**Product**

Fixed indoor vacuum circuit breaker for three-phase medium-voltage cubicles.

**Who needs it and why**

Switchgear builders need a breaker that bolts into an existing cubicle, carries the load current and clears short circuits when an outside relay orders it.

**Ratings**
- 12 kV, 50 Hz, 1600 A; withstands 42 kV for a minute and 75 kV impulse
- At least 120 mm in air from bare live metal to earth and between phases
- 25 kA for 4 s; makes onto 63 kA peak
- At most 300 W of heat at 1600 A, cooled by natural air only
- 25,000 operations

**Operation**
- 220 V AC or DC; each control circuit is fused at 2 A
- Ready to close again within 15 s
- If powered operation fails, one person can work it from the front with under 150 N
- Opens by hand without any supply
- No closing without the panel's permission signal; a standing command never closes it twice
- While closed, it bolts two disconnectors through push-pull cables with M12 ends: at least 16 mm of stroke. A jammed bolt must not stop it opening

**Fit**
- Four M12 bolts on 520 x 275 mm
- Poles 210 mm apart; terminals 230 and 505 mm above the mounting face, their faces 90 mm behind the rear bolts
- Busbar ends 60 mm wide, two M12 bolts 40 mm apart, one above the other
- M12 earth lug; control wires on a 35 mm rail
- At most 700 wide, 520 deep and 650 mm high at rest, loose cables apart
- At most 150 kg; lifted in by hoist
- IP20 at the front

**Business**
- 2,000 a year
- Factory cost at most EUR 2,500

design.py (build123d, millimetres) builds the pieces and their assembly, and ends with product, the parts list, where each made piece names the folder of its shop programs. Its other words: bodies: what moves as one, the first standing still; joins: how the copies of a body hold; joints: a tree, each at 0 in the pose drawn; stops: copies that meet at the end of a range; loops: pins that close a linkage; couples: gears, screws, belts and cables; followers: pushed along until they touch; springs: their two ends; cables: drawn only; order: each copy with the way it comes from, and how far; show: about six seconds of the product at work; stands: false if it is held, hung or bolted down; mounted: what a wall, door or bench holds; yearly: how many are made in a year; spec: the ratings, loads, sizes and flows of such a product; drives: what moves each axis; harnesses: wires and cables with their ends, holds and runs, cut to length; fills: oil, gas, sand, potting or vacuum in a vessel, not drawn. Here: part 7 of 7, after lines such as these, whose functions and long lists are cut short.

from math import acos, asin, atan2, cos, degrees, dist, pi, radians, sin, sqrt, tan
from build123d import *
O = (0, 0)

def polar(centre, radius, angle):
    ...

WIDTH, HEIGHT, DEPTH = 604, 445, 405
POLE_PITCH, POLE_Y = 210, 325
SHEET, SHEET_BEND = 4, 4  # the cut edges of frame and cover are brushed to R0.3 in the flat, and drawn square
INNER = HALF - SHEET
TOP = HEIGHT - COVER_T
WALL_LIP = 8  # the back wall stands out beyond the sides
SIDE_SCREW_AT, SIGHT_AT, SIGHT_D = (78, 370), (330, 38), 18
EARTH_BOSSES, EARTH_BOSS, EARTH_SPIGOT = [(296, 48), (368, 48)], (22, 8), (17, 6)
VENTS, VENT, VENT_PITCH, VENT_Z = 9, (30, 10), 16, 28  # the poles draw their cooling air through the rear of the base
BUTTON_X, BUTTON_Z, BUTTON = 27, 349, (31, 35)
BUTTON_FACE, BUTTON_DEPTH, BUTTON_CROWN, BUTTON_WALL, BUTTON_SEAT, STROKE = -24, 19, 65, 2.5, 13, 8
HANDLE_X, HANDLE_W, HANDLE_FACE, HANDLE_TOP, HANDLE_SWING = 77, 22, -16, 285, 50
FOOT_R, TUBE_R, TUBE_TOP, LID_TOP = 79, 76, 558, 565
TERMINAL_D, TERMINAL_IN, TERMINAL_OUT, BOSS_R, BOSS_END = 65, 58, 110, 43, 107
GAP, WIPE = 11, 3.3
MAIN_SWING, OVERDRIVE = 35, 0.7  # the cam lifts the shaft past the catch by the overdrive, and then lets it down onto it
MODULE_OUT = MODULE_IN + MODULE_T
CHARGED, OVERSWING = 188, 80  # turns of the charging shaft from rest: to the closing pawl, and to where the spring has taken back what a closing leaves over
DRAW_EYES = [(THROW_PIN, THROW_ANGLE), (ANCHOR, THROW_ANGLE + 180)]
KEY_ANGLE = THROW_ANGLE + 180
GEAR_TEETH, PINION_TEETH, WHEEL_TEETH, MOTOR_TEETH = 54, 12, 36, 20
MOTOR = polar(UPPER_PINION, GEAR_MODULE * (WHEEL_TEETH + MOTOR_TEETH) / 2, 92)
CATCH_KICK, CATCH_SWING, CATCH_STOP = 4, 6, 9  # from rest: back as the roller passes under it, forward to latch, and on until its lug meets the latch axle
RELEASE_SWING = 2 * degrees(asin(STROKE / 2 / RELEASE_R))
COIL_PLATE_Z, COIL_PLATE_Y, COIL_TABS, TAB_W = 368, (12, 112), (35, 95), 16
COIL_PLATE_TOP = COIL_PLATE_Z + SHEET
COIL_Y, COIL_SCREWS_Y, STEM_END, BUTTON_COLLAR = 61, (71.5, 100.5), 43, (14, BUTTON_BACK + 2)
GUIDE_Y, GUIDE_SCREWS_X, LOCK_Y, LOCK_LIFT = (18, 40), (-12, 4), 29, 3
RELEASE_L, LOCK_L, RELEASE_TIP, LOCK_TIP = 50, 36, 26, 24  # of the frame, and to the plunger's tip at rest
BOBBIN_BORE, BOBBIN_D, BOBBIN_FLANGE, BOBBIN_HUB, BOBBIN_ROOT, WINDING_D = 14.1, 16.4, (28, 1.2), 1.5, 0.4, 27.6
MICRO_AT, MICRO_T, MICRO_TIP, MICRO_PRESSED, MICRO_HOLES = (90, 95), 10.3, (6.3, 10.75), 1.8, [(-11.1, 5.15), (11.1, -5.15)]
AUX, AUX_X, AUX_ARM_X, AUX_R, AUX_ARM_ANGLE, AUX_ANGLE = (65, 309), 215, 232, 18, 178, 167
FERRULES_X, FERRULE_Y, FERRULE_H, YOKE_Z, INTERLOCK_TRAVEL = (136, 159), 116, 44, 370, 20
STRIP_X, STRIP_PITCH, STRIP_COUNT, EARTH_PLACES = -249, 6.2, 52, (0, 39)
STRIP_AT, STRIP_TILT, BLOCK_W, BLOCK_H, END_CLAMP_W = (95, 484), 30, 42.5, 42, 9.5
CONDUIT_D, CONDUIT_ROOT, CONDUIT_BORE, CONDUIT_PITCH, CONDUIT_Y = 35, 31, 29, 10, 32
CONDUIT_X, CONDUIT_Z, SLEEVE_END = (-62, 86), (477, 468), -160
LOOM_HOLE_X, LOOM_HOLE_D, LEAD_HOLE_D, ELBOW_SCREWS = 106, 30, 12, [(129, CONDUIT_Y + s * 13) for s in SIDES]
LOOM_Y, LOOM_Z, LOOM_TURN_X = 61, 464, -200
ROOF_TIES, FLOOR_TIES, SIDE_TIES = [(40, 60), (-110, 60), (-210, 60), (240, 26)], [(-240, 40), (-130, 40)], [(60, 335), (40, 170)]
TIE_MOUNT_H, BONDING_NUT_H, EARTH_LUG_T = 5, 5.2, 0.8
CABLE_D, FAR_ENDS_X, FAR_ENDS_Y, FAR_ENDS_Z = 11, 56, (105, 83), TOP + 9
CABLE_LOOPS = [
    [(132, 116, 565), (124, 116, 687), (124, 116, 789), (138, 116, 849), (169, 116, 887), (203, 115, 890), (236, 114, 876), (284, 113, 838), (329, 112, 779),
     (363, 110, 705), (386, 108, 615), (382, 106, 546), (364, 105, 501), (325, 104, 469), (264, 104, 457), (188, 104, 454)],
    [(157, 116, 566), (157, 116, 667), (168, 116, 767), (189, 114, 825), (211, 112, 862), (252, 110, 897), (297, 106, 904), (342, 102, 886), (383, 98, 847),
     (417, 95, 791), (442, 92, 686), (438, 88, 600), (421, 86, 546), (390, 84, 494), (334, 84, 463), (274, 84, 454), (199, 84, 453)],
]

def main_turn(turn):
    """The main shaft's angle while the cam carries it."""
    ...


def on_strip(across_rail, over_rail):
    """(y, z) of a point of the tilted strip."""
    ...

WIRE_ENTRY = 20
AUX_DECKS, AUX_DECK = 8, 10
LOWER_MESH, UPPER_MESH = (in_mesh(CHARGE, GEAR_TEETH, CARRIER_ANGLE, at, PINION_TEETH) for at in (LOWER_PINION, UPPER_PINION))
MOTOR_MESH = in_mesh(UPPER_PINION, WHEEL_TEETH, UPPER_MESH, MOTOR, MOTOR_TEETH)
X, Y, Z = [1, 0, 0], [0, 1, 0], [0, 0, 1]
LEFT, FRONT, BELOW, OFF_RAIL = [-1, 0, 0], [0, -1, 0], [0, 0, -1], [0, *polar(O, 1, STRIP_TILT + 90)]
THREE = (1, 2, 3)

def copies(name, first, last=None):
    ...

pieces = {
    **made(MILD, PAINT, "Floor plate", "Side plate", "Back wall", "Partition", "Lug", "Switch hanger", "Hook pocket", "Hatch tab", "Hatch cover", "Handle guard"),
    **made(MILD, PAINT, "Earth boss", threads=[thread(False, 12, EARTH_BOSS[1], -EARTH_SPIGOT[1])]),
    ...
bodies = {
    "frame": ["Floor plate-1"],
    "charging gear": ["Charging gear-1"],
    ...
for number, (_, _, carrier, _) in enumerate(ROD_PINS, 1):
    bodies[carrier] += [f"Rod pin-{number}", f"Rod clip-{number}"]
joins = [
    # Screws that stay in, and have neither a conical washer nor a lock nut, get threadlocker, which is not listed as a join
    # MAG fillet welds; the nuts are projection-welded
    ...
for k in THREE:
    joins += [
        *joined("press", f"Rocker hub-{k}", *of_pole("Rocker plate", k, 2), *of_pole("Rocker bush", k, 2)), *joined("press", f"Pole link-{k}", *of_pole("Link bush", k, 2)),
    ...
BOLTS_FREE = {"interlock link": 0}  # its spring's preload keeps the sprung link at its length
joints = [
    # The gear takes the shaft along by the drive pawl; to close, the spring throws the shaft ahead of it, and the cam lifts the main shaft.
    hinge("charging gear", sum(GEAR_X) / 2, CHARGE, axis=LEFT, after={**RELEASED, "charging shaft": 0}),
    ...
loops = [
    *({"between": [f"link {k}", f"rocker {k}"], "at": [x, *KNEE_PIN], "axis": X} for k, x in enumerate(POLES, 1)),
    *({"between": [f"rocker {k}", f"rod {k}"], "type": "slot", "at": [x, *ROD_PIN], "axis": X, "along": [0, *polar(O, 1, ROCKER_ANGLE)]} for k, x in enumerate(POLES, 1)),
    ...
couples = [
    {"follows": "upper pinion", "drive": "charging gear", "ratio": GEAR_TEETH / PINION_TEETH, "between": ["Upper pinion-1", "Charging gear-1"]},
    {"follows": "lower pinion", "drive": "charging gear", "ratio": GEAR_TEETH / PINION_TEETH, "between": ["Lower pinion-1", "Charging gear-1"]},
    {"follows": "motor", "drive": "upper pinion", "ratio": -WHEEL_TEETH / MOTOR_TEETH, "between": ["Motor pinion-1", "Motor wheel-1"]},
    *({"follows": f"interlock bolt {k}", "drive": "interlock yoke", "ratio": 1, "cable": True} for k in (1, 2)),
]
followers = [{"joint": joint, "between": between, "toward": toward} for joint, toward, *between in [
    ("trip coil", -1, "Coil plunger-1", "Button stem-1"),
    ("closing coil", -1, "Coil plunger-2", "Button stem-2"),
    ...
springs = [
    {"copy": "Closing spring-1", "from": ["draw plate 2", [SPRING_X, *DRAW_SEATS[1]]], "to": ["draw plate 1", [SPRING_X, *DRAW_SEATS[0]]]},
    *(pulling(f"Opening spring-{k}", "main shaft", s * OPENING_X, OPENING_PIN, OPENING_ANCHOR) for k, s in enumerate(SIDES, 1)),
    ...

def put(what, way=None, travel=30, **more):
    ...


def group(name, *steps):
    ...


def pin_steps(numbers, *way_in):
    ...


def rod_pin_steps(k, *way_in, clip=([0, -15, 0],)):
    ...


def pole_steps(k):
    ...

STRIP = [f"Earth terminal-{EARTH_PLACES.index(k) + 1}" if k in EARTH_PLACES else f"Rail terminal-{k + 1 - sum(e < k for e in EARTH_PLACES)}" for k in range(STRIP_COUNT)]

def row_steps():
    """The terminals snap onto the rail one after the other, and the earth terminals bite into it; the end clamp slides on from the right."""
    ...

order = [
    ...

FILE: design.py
    group("module", put("Left module plate-1"), put(["Saddle-1", "Bearing sleeve-1", "Pinion bush-1", "Pinion bush-2", "Pawl stop-1", "Spring post-5"], X), put("Shaft bearing-1", X),
          put(["Flag stud-1", "Flag stud-2", "Spring post-9"], LEFT),
          put(["Floor block-1", "Wall block-1", "Spacer-1", "Spacer-2"], X), put(copies("Module screw", 1, 6), LEFT), put("Spring anchor-1", X, 90),
          put(["Upper pinion-1", "Lower pinion-1"], X, 150), put("@charging set", X, 160),
          put("Return spring-1", X), put("@latch set", X, 110), put(["Return spring-2", "Return spring-4", "Catch spring-1"], X), put("@coil set", X, 120), put("@right plate", X, 115), put(copies("Module screw", 7, 12), X),
          put(["Motor case-1", "Motor shaft-1"], path=[[27, 0, 0], [0, -100, 0]]), put(copies("Motor screw", 1, 4), LEFT),
          put("Handle guard-1", X), put(copies("Guard screw", 1, 2), X), put("@backstop", X), put(copies("Backstop screw", 1, 2), X), put("@handle set", X), put("Pinion clip-2", BELOW), put("Handle spring-1", Y),
          put("Flywheel spacer-1", X, 70), put("Flywheel key-1", [0, *polar(O, 1, KEY_ANGLE)], 8), put("Flywheel-1", X, 60), put("Flywheel clip-1", FRONT),
          put("Wheel key-1", [0, *polar(O, 1, UPPER_MESH)], 8), put("Motor wheel-1", LEFT), put("Pinion clip-1", FRONT),
          put("Motor key-1", [0, *polar(O, 1, MOTOR_MESH)], 6), put("Motor pinion-1", LEFT), put("Motor clip-1", FRONT, 18),
          *(put([f"Microswitch-{k}", f"Microswitch plunger-{k}"], LEFT) for k in THREE), put(["Microswitch screw-1", "Setting screw-1"], LEFT, 45),
          *(put(name, path=[[6, 0, 0], [0, 0, -30], [0, -90, 0]]) for name in ("Setting washer-1", "Setting nut-1")),
          put("@lever set", LEFT, 50), put("Lever screw-1", LEFT, 45), put("Return spring-3", LEFT),
          put("Crank key-1", [0, *polar(O, 1, KEY_ANGLE)], 8), put("Spring crank-1", LEFT, 40), put("Crank washer-1", LEFT), put("Crank screw-1", LEFT),
          put("Position flag-1", LEFT), put("@flag set", LEFT), put(copies("Flag clip", 1, 2), Y), put(["Crank pin-1", "Rod pin-7"], LEFT), put("Rod clip-7", FRONT, 15),
          put("Counter bracket-1", LEFT), put(copies("Counter bracket screw", 1, 2), LEFT), put(["Counter-1", "Counter lever-1"], LEFT, 50), put(copies("Counter screw", 1, 2), BELOW),
          put("Counter rod-1", FRONT), *rod_pin_steps(1, clip=([0, -7, 0], [-40, 0, 0])), *rod_pin_steps(2, clip=([0, 0, 20],)),
          put("@spring unit", LEFT, 50), *(put(f"Draw clip-{k}", [0, *polar(O, -1, way)], 22) for k, (_, way) in enumerate(DRAW_EYES, 1))),
    put(copies("Module shim", 1, 2), FRONT, 170), put("@module", FRONT, 190),
    put(copies("Floor washer", 1, 2), FRONT, 50), put(copies("Floor screw", 1, 2), path=[[0, 0, 36], [0, -60, 0]]), put(copies("Module washer", 1, 2), Y), put(copies("Module bolt", 1, 2), Y),
    *rod_pin_steps(4, [0, 0, 15], [0, -80, 0], clip=([0, -8, 0], [0, 0, 45], [0, -70, 0])),
    *(step for k in THREE for step in pole_steps(k)),
    *pin_steps([7, 8, 9], [0, 30, 0], [36, 0, 0], [0, 0, -40]), put(copies("Hatch cover", 1, 3), BELOW), put(copies("Hatch screw", 1, 6), BELOW), put(copies("Opening spring", 1, 2), FRONT, 160),
    put(["Auxiliary switch-1", "Auxiliary rotor-1"], FRONT, 100), put(copies("Auxiliary screw", 1, 2), X, 13), *rod_pin_steps(6),
    put(copies("Tie mount", 7, 8), X), put(copies("Board standoff", 1, 4), FRONT), put("Control board-1", FRONT, 160), put(copies("Board screw", 1, 4), FRONT),
    put(copies("Rail foot", 1, 2), Z), put(copies("Rail foot screw", 1, 4), Z), put("Hat rail-1", Z), put(copies("Rail screw", 1, 2), OFF_RAIL), *row_steps(),
    group("conduit set", put("Conduit elbow-1"), put("Conduit-1", LEFT), put("Conduit sleeve-1", LEFT)),
    put(copies("Post screw", 1, 2), Z), put("@conduit set", Z, 100), put(copies("Elbow screw", 1, 2), BELOW, 45), put("Bonding nut-2", LEFT),
    group("cover set", put("Front cover-1"), put(["Fascia-1", "Rating plate-1"], FRONT), put(copies("Fascia screw", 1, 6), Y), put(copies("Plate rivet", 1, 4), FRONT)),
    put("@cover set", FRONT, 50), put(copies("Cover washer", 1, 2), FRONT), put(copies("Cover screw", 1, 2), FRONT),
]


def scene(seconds, gear, shaft, others, steady=False):
    return {"move": {"charging gear": gear, "charging shaft": shaft - gear, **BOLTS_FREE, **others}, "seconds": seconds, "steady": steady}


BY_HAND, SWUNG = HANDLE_SWING * PINION_TEETH / GEAR_TEETH, 360 + OVERSWING
CLOSING_TURNS, LATCHING_TURNS = (199, 205, 215, 226, 230, 233, 236, 239, 243, 267, 286, 294, 300, 308), (316, 321, 330, 338)
show = [
    scene(0.7, BY_HAND, BY_HAND, {"handle": HANDLE_SWING}),
    scene(0.5, BY_HAND, BY_HAND, {"handle": 0, "lock": LOCK_LIFT}),
    scene(1.5, CHARGED, CHARGED, {}, True),
    scene(0.4, CHARGED, CHARGED, {"close button": STROKE}),
    *(scene((turn - last) / 80, CHARGED, turn, {"main shaft": main_turn(turn)}, True) for last, turn in zip((CHARGED, *CLOSING_TURNS), CLOSING_TURNS)),  # the roller rides on the cam
    *(scene(0.1, CHARGED, turn, {"main shaft": main_turn(turn), "half shaft": RELEASE_SWING}, True) for turn in LATCHING_TURNS),
    scene(0.5, CHARGED, SWUNG, {"main shaft": MAIN_SWING}, True),
    scene(1.0, SWUNG, SWUNG, {"close button": 0}),
    scene(0.4, SWUNG, SWUNG, {"open button": STROKE, "half shaft": 0}),
    scene(0.5, SWUNG, SWUNG, {"main shaft": 0}),
    scene(0.3, SWUNG, SWUNG, {"open button": 0, "lock": 0}),
]


def push_pull_cable(k):
    """The sheath between the ferrules, and the core from the yoke to the bolt."""
    x, y, loop = FERRULES_X[k - 1], FAR_ENDS_Y[k - 1], [["frame", list(at)] for at in CABLE_LOOPS[k - 1]]
    near, far = [x, FERRULE_Y, TOP + FERRULE_H], [FAR_ENDS_X + FERRULE_H, y, FAR_ENDS_Z]
    return [{"d": CABLE_D, "finish": "black rubber", "through": [["frame", near, Z], *loop, ["frame", far, LEFT]]},
            {"d": 3, "finish": "steel", "through": [["interlock yoke", [x, FERRULE_Y, near[2] - 6 - INTERLOCK_TRAVEL], Z], *loop, [f"interlock bolt {k}", [far[0] - 6, y, FAR_ENDS_Z], LEFT]]}]


# Six make and seven break contacts of the auxiliary switch are free for the panel; the seventh make contact feeds the anti-pump relay, and the eighth pair cuts off the coils.
PANEL_NETS = ["TRIP_A", "TRIP_B", "LOCK_A", "LOCK_B", "CLOSE_A", "CLOSE_B", "MOTOR_A", "MOTOR_B", "SPRING_COM", "SPRING_NO", "SPRING_NC"]
AUX_ROWS = {"no_front": (-1, 1), "no_rear": (1, 1), "nc_front": (-1, -1), "nc_rear": (1, -1)}
PUMP_PINS = {f"no_front.{AUX_DECKS - 1}": "SEAL", f"no_rear.{AUX_DECKS - 1}": "CLOSE_P"}
FAR_PINS = [*((net, f"panel.{pin}") for pin, net in enumerate(PANEL_NETS, 1)),
            *((f"{row.upper()}_{deck}", f"{row}.{deck}") for deck in range(1, AUX_DECKS) for row in AUX_ROWS if f"{row}.{deck}" not in PUMP_PINS)]
FANS = [range(0, 4), range(4, 12), range(12, 19), range(19, 27), range(29, 34, 2), range(34, 39), range(47, 52, 2)]  # places on the strip whose wires join the loom together
WIRED = dict(zip([k for fan in FANS for k in fan if k not in EARTH_PLACES], FAR_PINS))
CONTROL_VOLTS, COIL_LEADS_Y = 220, COIL_Y + 10
OFF_STRIP, MARKER_L, MARKER_BENT, MARKER_LEAN = [0, *polar(O, -1, STRIP_TILT)], 17, (55, 476), 3
STRAIGHT_MARKERS = [*FANS[0], *FANS[1]]
LOADS = {  # unit, how and where it is connected, the wires' way, amps
    "motor": ("Motor case-1", "lead", [82, *MOTOR], X, 0.4),
    "close": ("Release winding-2", "lead", [BUTTON_X - WINDING_D / 2, COIL_LEADS_Y, BUTTON_Z], LEFT, 1.1),
    "trip": ("Release winding-1", "lead", [WINDING_D / 2 - BUTTON_X, COIL_LEADS_Y, BUTTON_Z], X, 1.1),
    "lock": ("Lock winding-1", "lead", [BUTTON_X - WINDING_D / 2, LOCK_Y, COIL_PLATE_TOP + LOCK_L / 2], LEFT, 0.013),
}
LOAD_PINS = [  # net, the load that it serves, the wire's far end
    ("TRIP_P", "trip", "trip.1"), ("TRIP_N", "trip", "trip.2"), ("TRIP_B", "trip", f"no_front.{AUX_DECKS}"), ("TRIP_IN", "trip", f"no_rear.{AUX_DECKS}"),
    ("LOCK_P", "lock", "lock.1"), ("LOCK_N", "lock", "lock.2"),
    ("PERMIT", "close", f"nc_front.{AUX_DECKS}"), ("COIL", "close", f"nc_rear.{AUX_DECKS}"), ("COIL", "close", "close.1"), ("CLOSE_N", "close", "close.2"),
    ("MOTOR_P", "motor", "motor.1"), ("MOTOR_N", "motor", "motor.2"),
]
# Plugs part the module from the frame's loom: housing, place, the way to the loads, and these loads.
PLUGS = {
    "release": ("Mini-Fit 2x2", [32, 52, 424], LEFT, ("trip", "close")),
    "lock": ("Mini-Fit 2x1", [20, 28, 424], LEFT, ("lock",)),
    "motor": ("Mini-Fit 2x1", [LOOM_HOLE_X, 30, 300], BELOW, ("motor",)),
}
PLUG_PINS = {plug: [(net, load, pin) for net, load, pin in LOAD_PINS if pin.startswith(loads)] for plug, (*_, loads) in PLUGS.items()}
PLUGGED = {pin: f"{plug}.{k}" for plug, pins in PLUG_PINS.items() for k, (_, _, pin) in enumerate(pins, 1)}
MICRO_TABS = {"COM": ((9, -16), BELOW), "NC": ((-22, 4.5), FRONT), "NO": ((-22, -1.5), FRONT)}

SWITCH_PINS = [  # net, microswitch, tab; they are pressed until the spring is charged
    *((f"SPRING_{tab}", 3, tab) for tab in ("NO", "COM", "NC")), ("MOTOR_IN", 1, "NO"), ("MOTOR_B", 1, "COM"), ("SEAL", 2, "NO"), ("CLOSE_P", 2, "COM"), ("READY", 2, "NC"),
]


def strip_x(k):
    return STRIP_X + (k + 0.5) * STRIP_PITCH


def dressed(*via, **more):
    return {"via": list(via), "dressed": True, **more}


def strip_runs(k, fan):
    """A wire from its terminal to the loom. Behind the conduit its marker sleeve bends down, and covers it all the way."""
    if k in STRAIGHT_MARKERS:
        return [dressed(f"t{k}", f"m{k}", cover="white shrink"), dressed(f"m{k}", fan)]
    return [dressed(f"t{k}", [strip_x(k) - MARKER_LEAN, *MARKER_BENT], fan, cover="white shrink")]


loom = {
    "name": "Strip loom", "after": "Elbow screw-1",
    "ends": {
        **{f"t{k}": {"on": STRIP[k], "by": "ferrule", "at": [strip_x(k), *on_strip(-BLOCK_W / 2, WIRE_ENTRY)], "out": OFF_STRIP} for k in (0, *WIRED)},
        **{row: {"on": "Auxiliary switch-1", "by": "ferrule", "at": [AUX_X - 8 - AUX_DECK / 2, AUX[0] + 24.5 * u, AUX[1] + 17 * v], "out": [0, 0, v], "row": LEFT, "pitch": AUX_DECK} for row, (u, v) in AUX_ROWS.items()},
        **{plug: {"by": by, "at": at, "out": [-c for c in way], "row": Y, "mates": f"{plug.title()} leads.plug", "fitted_in_place": True} for plug, (by, at, way, _) in PLUGS.items()},
        "panel": {"board": "Control board-1", "ref": "J1", "fitted_in_place": True},
        "loads": {"board": "Control board-1", "ref": "J2", "fitted_in_place": True},
        "pump": {"board": "Control board-1", "ref": "J4", "fitted_in_place": True},
        "earth": {"on": "Bonding screw-1", "by": "ring M6", "at": [INNER - BONDING_NUT_H, *SIDE_SCREW_AT], "out": Z, "row": LEFT},
    },
    "holds": {
        **{f"m{k}": {"at": [strip_x(k), *on_strip(-BLOCK_W / 2 - MARKER_L, WIRE_ENTRY)], "along": OFF_STRIP} for k in STRAIGHT_MARKERS},
        "fan0": {"at": [strip_x(4), 41, 474], "along": X},
        "fan1": {"at": [LOOM_TURN_X, 41, 466], "along": Y},
        **{f"fan{n}": {"at": [strip_x(fan[0]) - 10, LOOM_Y, LOOM_Z], "along": X} for n, fan in enumerate(FANS) if n > 1},
        "inlet": {"at": [LOOM_HOLE_X, CONDUIT_Y, 425], "along": Z},
        "upper": {"at": [LOOM_HOLE_X, 50, 375], "along": Z},
        "lower": {"at": [LOOM_HOLE_X, AUX[0], 268], "along": Z},
        **{f"tie{n}": {"tie": f"Tie mount-{n}", "at": [*at, TOP - SHEET - TIE_MOUNT_H - r], "along": X} for n, at, r in zip(range(1, 5), ROOF_TIES, (7, 7, 7, 2))},
        "tie7": {"tie": "Tie mount-7", "at": [-INNER + TIE_MOUNT_H + 5, *SIDE_TIES[0]], "along": Z},
    },
    "runs": [
        *(run for n, fan in enumerate(FANS) for k in fan for run in strip_runs(k, f"fan{n}")),
        dressed("fan0", "fan1"),
        dressed(*(f"fan{n}" for n in range(1, len(FANS))), cover="sleeve"),
        dressed("fan1", [SLEEVE_END - 10, CONDUIT_Y, CONDUIT_Z[0]], [10, CONDUIT_Y, CONDUIT_Z[0]], [CONDUIT_X[1] - 6, CONDUIT_Y, CONDUIT_Z[1]], [LOOM_HOLE_X, CONDUIT_Y, TOP], "inlet", cover="sleeve"),
        dressed("inlet", "upper", "lower"),
        *(dressed("upper" if v > 0 else "lower", [130, AUX[0] + 24.5 * u, AUX[1] + 50 * v], row) for row, (u, v) in AUX_ROWS.items()),
        {"via": ["inlet", 80, "tie1", 154, "tie2", 105, "tie3", 120, "panel"], "cover": "ties"},
        {"via": ["tie3", 145, "tie7", 140, "loads"], "cover": "ties"},
        ["tie7", 140, "pump"],
        dressed("inlet", "release"), dressed("inlet", "lock"), dressed("upper", "motor"),
        dressed("inlet", "tie4", "earth"),
    ],
    "wires": [
        ["PE", "t0.1", "earth.1", "1.5 mm2 green-yellow"],
        *([net, f"t{k}.1", pin, "0.75 mm2 black", 1.1] for k, (net, pin) in WIRED.items()),
        *([net, f"loads.{k}", PLUGGED.get(pin, pin), "0.75 mm2 black", LOADS[load][-1]] for k, (net, load, pin) in enumerate(LOAD_PINS, 1)),
        *([net, f"pump.{k}", pin, "0.75 mm2 black", 0.01] for k, (pin, net) in enumerate(PUMP_PINS.items(), 1)),
    ],
}


def leads(plug, after, *runs, **more):
    """The loads' own leads, as far as their plug."""
    by, at, way, loads = PLUGS[plug]
    ends = {load: dict(zip(("on", "by", "at", "out"), LOADS[load])) for load in loads}
    return {"name": f"{plug.title()} leads", "after": after, "runs": list(runs), **more,
            "ends": {**ends, "plug": {"by": by, "at": at, "out": way, "row": Y, "mates": f"Strip loom.{plug}", "fitted_in_place": True}},
            "wires": [[net, f"plug.{k}", pin, "0.5 mm2 black", LOADS[load][-1]] for k, (net, load, pin) in enumerate(PLUG_PINS[plug], 1)]}


module_leads = [
    leads("release", "Magnet screw-1", dressed("plug", [0, COIL_Y, COIL_PLATE_TOP + 12], "coils", "close"), dressed("coils", "trip"),
          holds={"coils": {"at": [0, COIL_Y, COIL_PLATE_Z - 8], "along": Z}}),
    leads("lock", "Magnet screw-1", dressed("plug", [-18, LOCK_Y, 407], "lock")),
    leads("motor", "Motor screw-1", dressed("motor", [96, 42, 266], "plug")),
]

switch_loom = {
    "name": "Switch loom", "after": "Board screw-1",
    "ends": {
        "switches": {"board": "Control board-1", "ref": "J3"},
        **{f"{tab}{k}": {"on": f"Microswitch-{k}", "by": "spade 4.8", "out": MICRO_TABS[tab][1],
                            "at": [-MODULE_OUT - (k - 0.5) * MICRO_T, MICRO_AT[0] + MICRO_TABS[tab][0][0], MICRO_AT[1] + MICRO_TABS[tab][0][1]]} for _, k, tab in SWITCH_PINS},
    },
    "holds": {
        **{f"tie{n}": {"tie": f"Tie mount-{n}", "at": [*at, SHEET + TIE_MOUNT_H + 4], "along": X} for n, at in enumerate(FLOOR_TIES, 5)},
        "tie8": {"tie": "Tie mount-8", "at": [-INNER + TIE_MOUNT_H + 4, *SIDE_TIES[1]], "along": Z},
        "tabs": {"at": [-95, 40, 45], "along": Z},
    },
    "runs": [dressed("switches", [-210, 60, 275], "tie8", [-285, 40, 30], "tie5", "tie6", "tabs"), *(dressed("tabs", f"{tab}{k}") for _, k, tab in SWITCH_PINS)],
    "wires": [[net, f"switches.{pin}", f"{tab}{k}.1", "0.75 mm2 black", 1.1] for pin, (net, k, tab) in enumerate(SWITCH_PINS, 1)],
}

product = {
    "name": "Fixed indoor vacuum circuit breaker 12 kV 1600 A 25 kA",
    "yearly": 2000,
    "pieces": pieces,
    "bodies": bodies,
    "joins": joins,
    "joints": joints,
    "loops": loops,
    "couples": couples,
    "followers": followers,
    "springs": springs,
    "stops": [
        {"joint": "main shaft", "at": 0, "between": ["Buffer arm-1", "Stop sleeve-1"]},
        {"joint": "catch", "at": CATCH_STOP, "between": ["Catch-1", "Latch axle-1"]},
        *({"joint": "handle", "at": end, "between": ["Handle arm-1", "Handle stop-1"]} for end in (0, HANDLE_SWING)),
        *({"joint": joint, "at": end, "between": [f"{piece}-{k}", f"Release core-{k}"]} for k, joint in ((1, "trip coil"), (2, "closing coil")) for end, piece in ((0, "Push clip"), (STROKE, "Coil plunger"))),
        *({"joint": "lock", "at": end, "between": ["Lock plunger-1", stop]} for end, stop in ((0, "Coil plate-1"), (LOCK_LIFT, "Lock core-1"))),
        *({"joint": joint, "at": end, "between": [f"{piece}-{k}", "Button guide-1"]} for k, joint in ((1, "open button"), (2, "close button")) for end, piece in ((0, "Button clip"), (STROKE, "Button stem"))),
    ],
    "drives": [
        {"joint": "charging gear", "by": ["Motor case-1", "Motor shaft-1"], "rated": 65, "peak": 130, "speed": 30, "brake": False},
        {"joint": "lock", "by": ["Lock winding-1", "Lock plunger-1"], "rated": 2.7, "peak": 6, "speed": 100, "brake": False},
        *({"joint": joint, "by": [f"Release winding-{k}", f"Coil plunger-{k}"], "rated": 50, "peak": 80, "speed": 600, "brake": False} for k, joint in ((1, "trip coil"), (2, "closing coil"))),
    ],
    # Supplies and loads. Main circuit: 12 kV, 1600 A, from the bars on the upper terminals to those on the lower ones.
    # Control: 220 V AC or DC on the terminal strip, from the panel, which has to protect each circuit by a miniature breaker of 2 A; through the conduit in wires of 0.75 mm2:
    #   charging motor 70 W, 0.4 A, through the board's rectifier and the first microswitch;
    #   closing coil 245 W, 1.1 A, through the second microswitch, the anti-pump relay, the locking relay and a break contact of the auxiliary switch;
    #   the anti-pump relay picks up, and holds itself, on a closing command that finds the breaker closed or the spring discharged;
    #   trip coil 245 W, 1.1 A, through a make contact of the auxiliary switch;
    #   locking magnet 3 W, 0.013 A: while it is dead it bars the closing button, and its relay the closing coil;
    #   the third microswitch and the free auxiliary contacts report to the panel.
    # The two push-pull cables put their bolts out to lock a disconnector while the breaker is closed, and pull them in as it opens.
    # The panel feeds the locking magnet through the disconnector's end switches; if a bolt is barred or pinched all the same, the sprung link gives.
    "cables": [cable for k in (1, 2) for cable in push_pull_cable(k)],
    "harnesses": [loom, *module_leads, switch_loom],
    "order": order,
    "show": show,
    "fills": [{"in": f"Ceramic envelope-{k}", "of": "vacuum", "litres": 0.7} for k in THREE],
    "stands": False,
    "mounted": ["Floor plate-1"],
    "spec": {
        "volts": 12000, "amps": 1600, "hz": 50, "ka": 25, "bil_kv": 75, "watts_lost": 270, "cooling": "AN", "ip": "IP20",
        "grams": 132000,
        "size": [WIDTH + WALL_LIP + EARTH_BOSS[1] + 10, POLE_Y + TERMINAL_OUT - BUTTON_FACE, LID_TOP],
        "flows": [{"of": "air", "bar": 0, "in": [0, DEPTH - SHEET / 2, VENT_Z], "out": [0, POLE_Y + TUBE_R - 5, TUBE_TOP + 2.5]}],  # cooling, up through a pole
        # the closing spring and the flywheel turn the main shaft through the cam, against up to 148 N m; the springs on that shaft only open it
        "work": [{"drive": "main shaft", "by": "spring", "out": "rod 2", "travel": GAP + WIPE, "newtons": 2400}, {"drive": "close button", "by": "finger", "out": "closing pawl", "travel": 20}],
        # each terminal is a pad with two tapped holes at 40, for a bar end 60
        "mates": [*([f"Terminal-{k}", "M12"] for k in range(1, 7)), *([f"Weld nut-{k}", "M12"] for k in range(1, 7)), ["Hat rail-1", "DIN rail"], ["Rail terminal-1", "DIN foot"], ["Earth bolt-1", "stud M12"], ["Earth boss-4", "M12"]],
    },
}
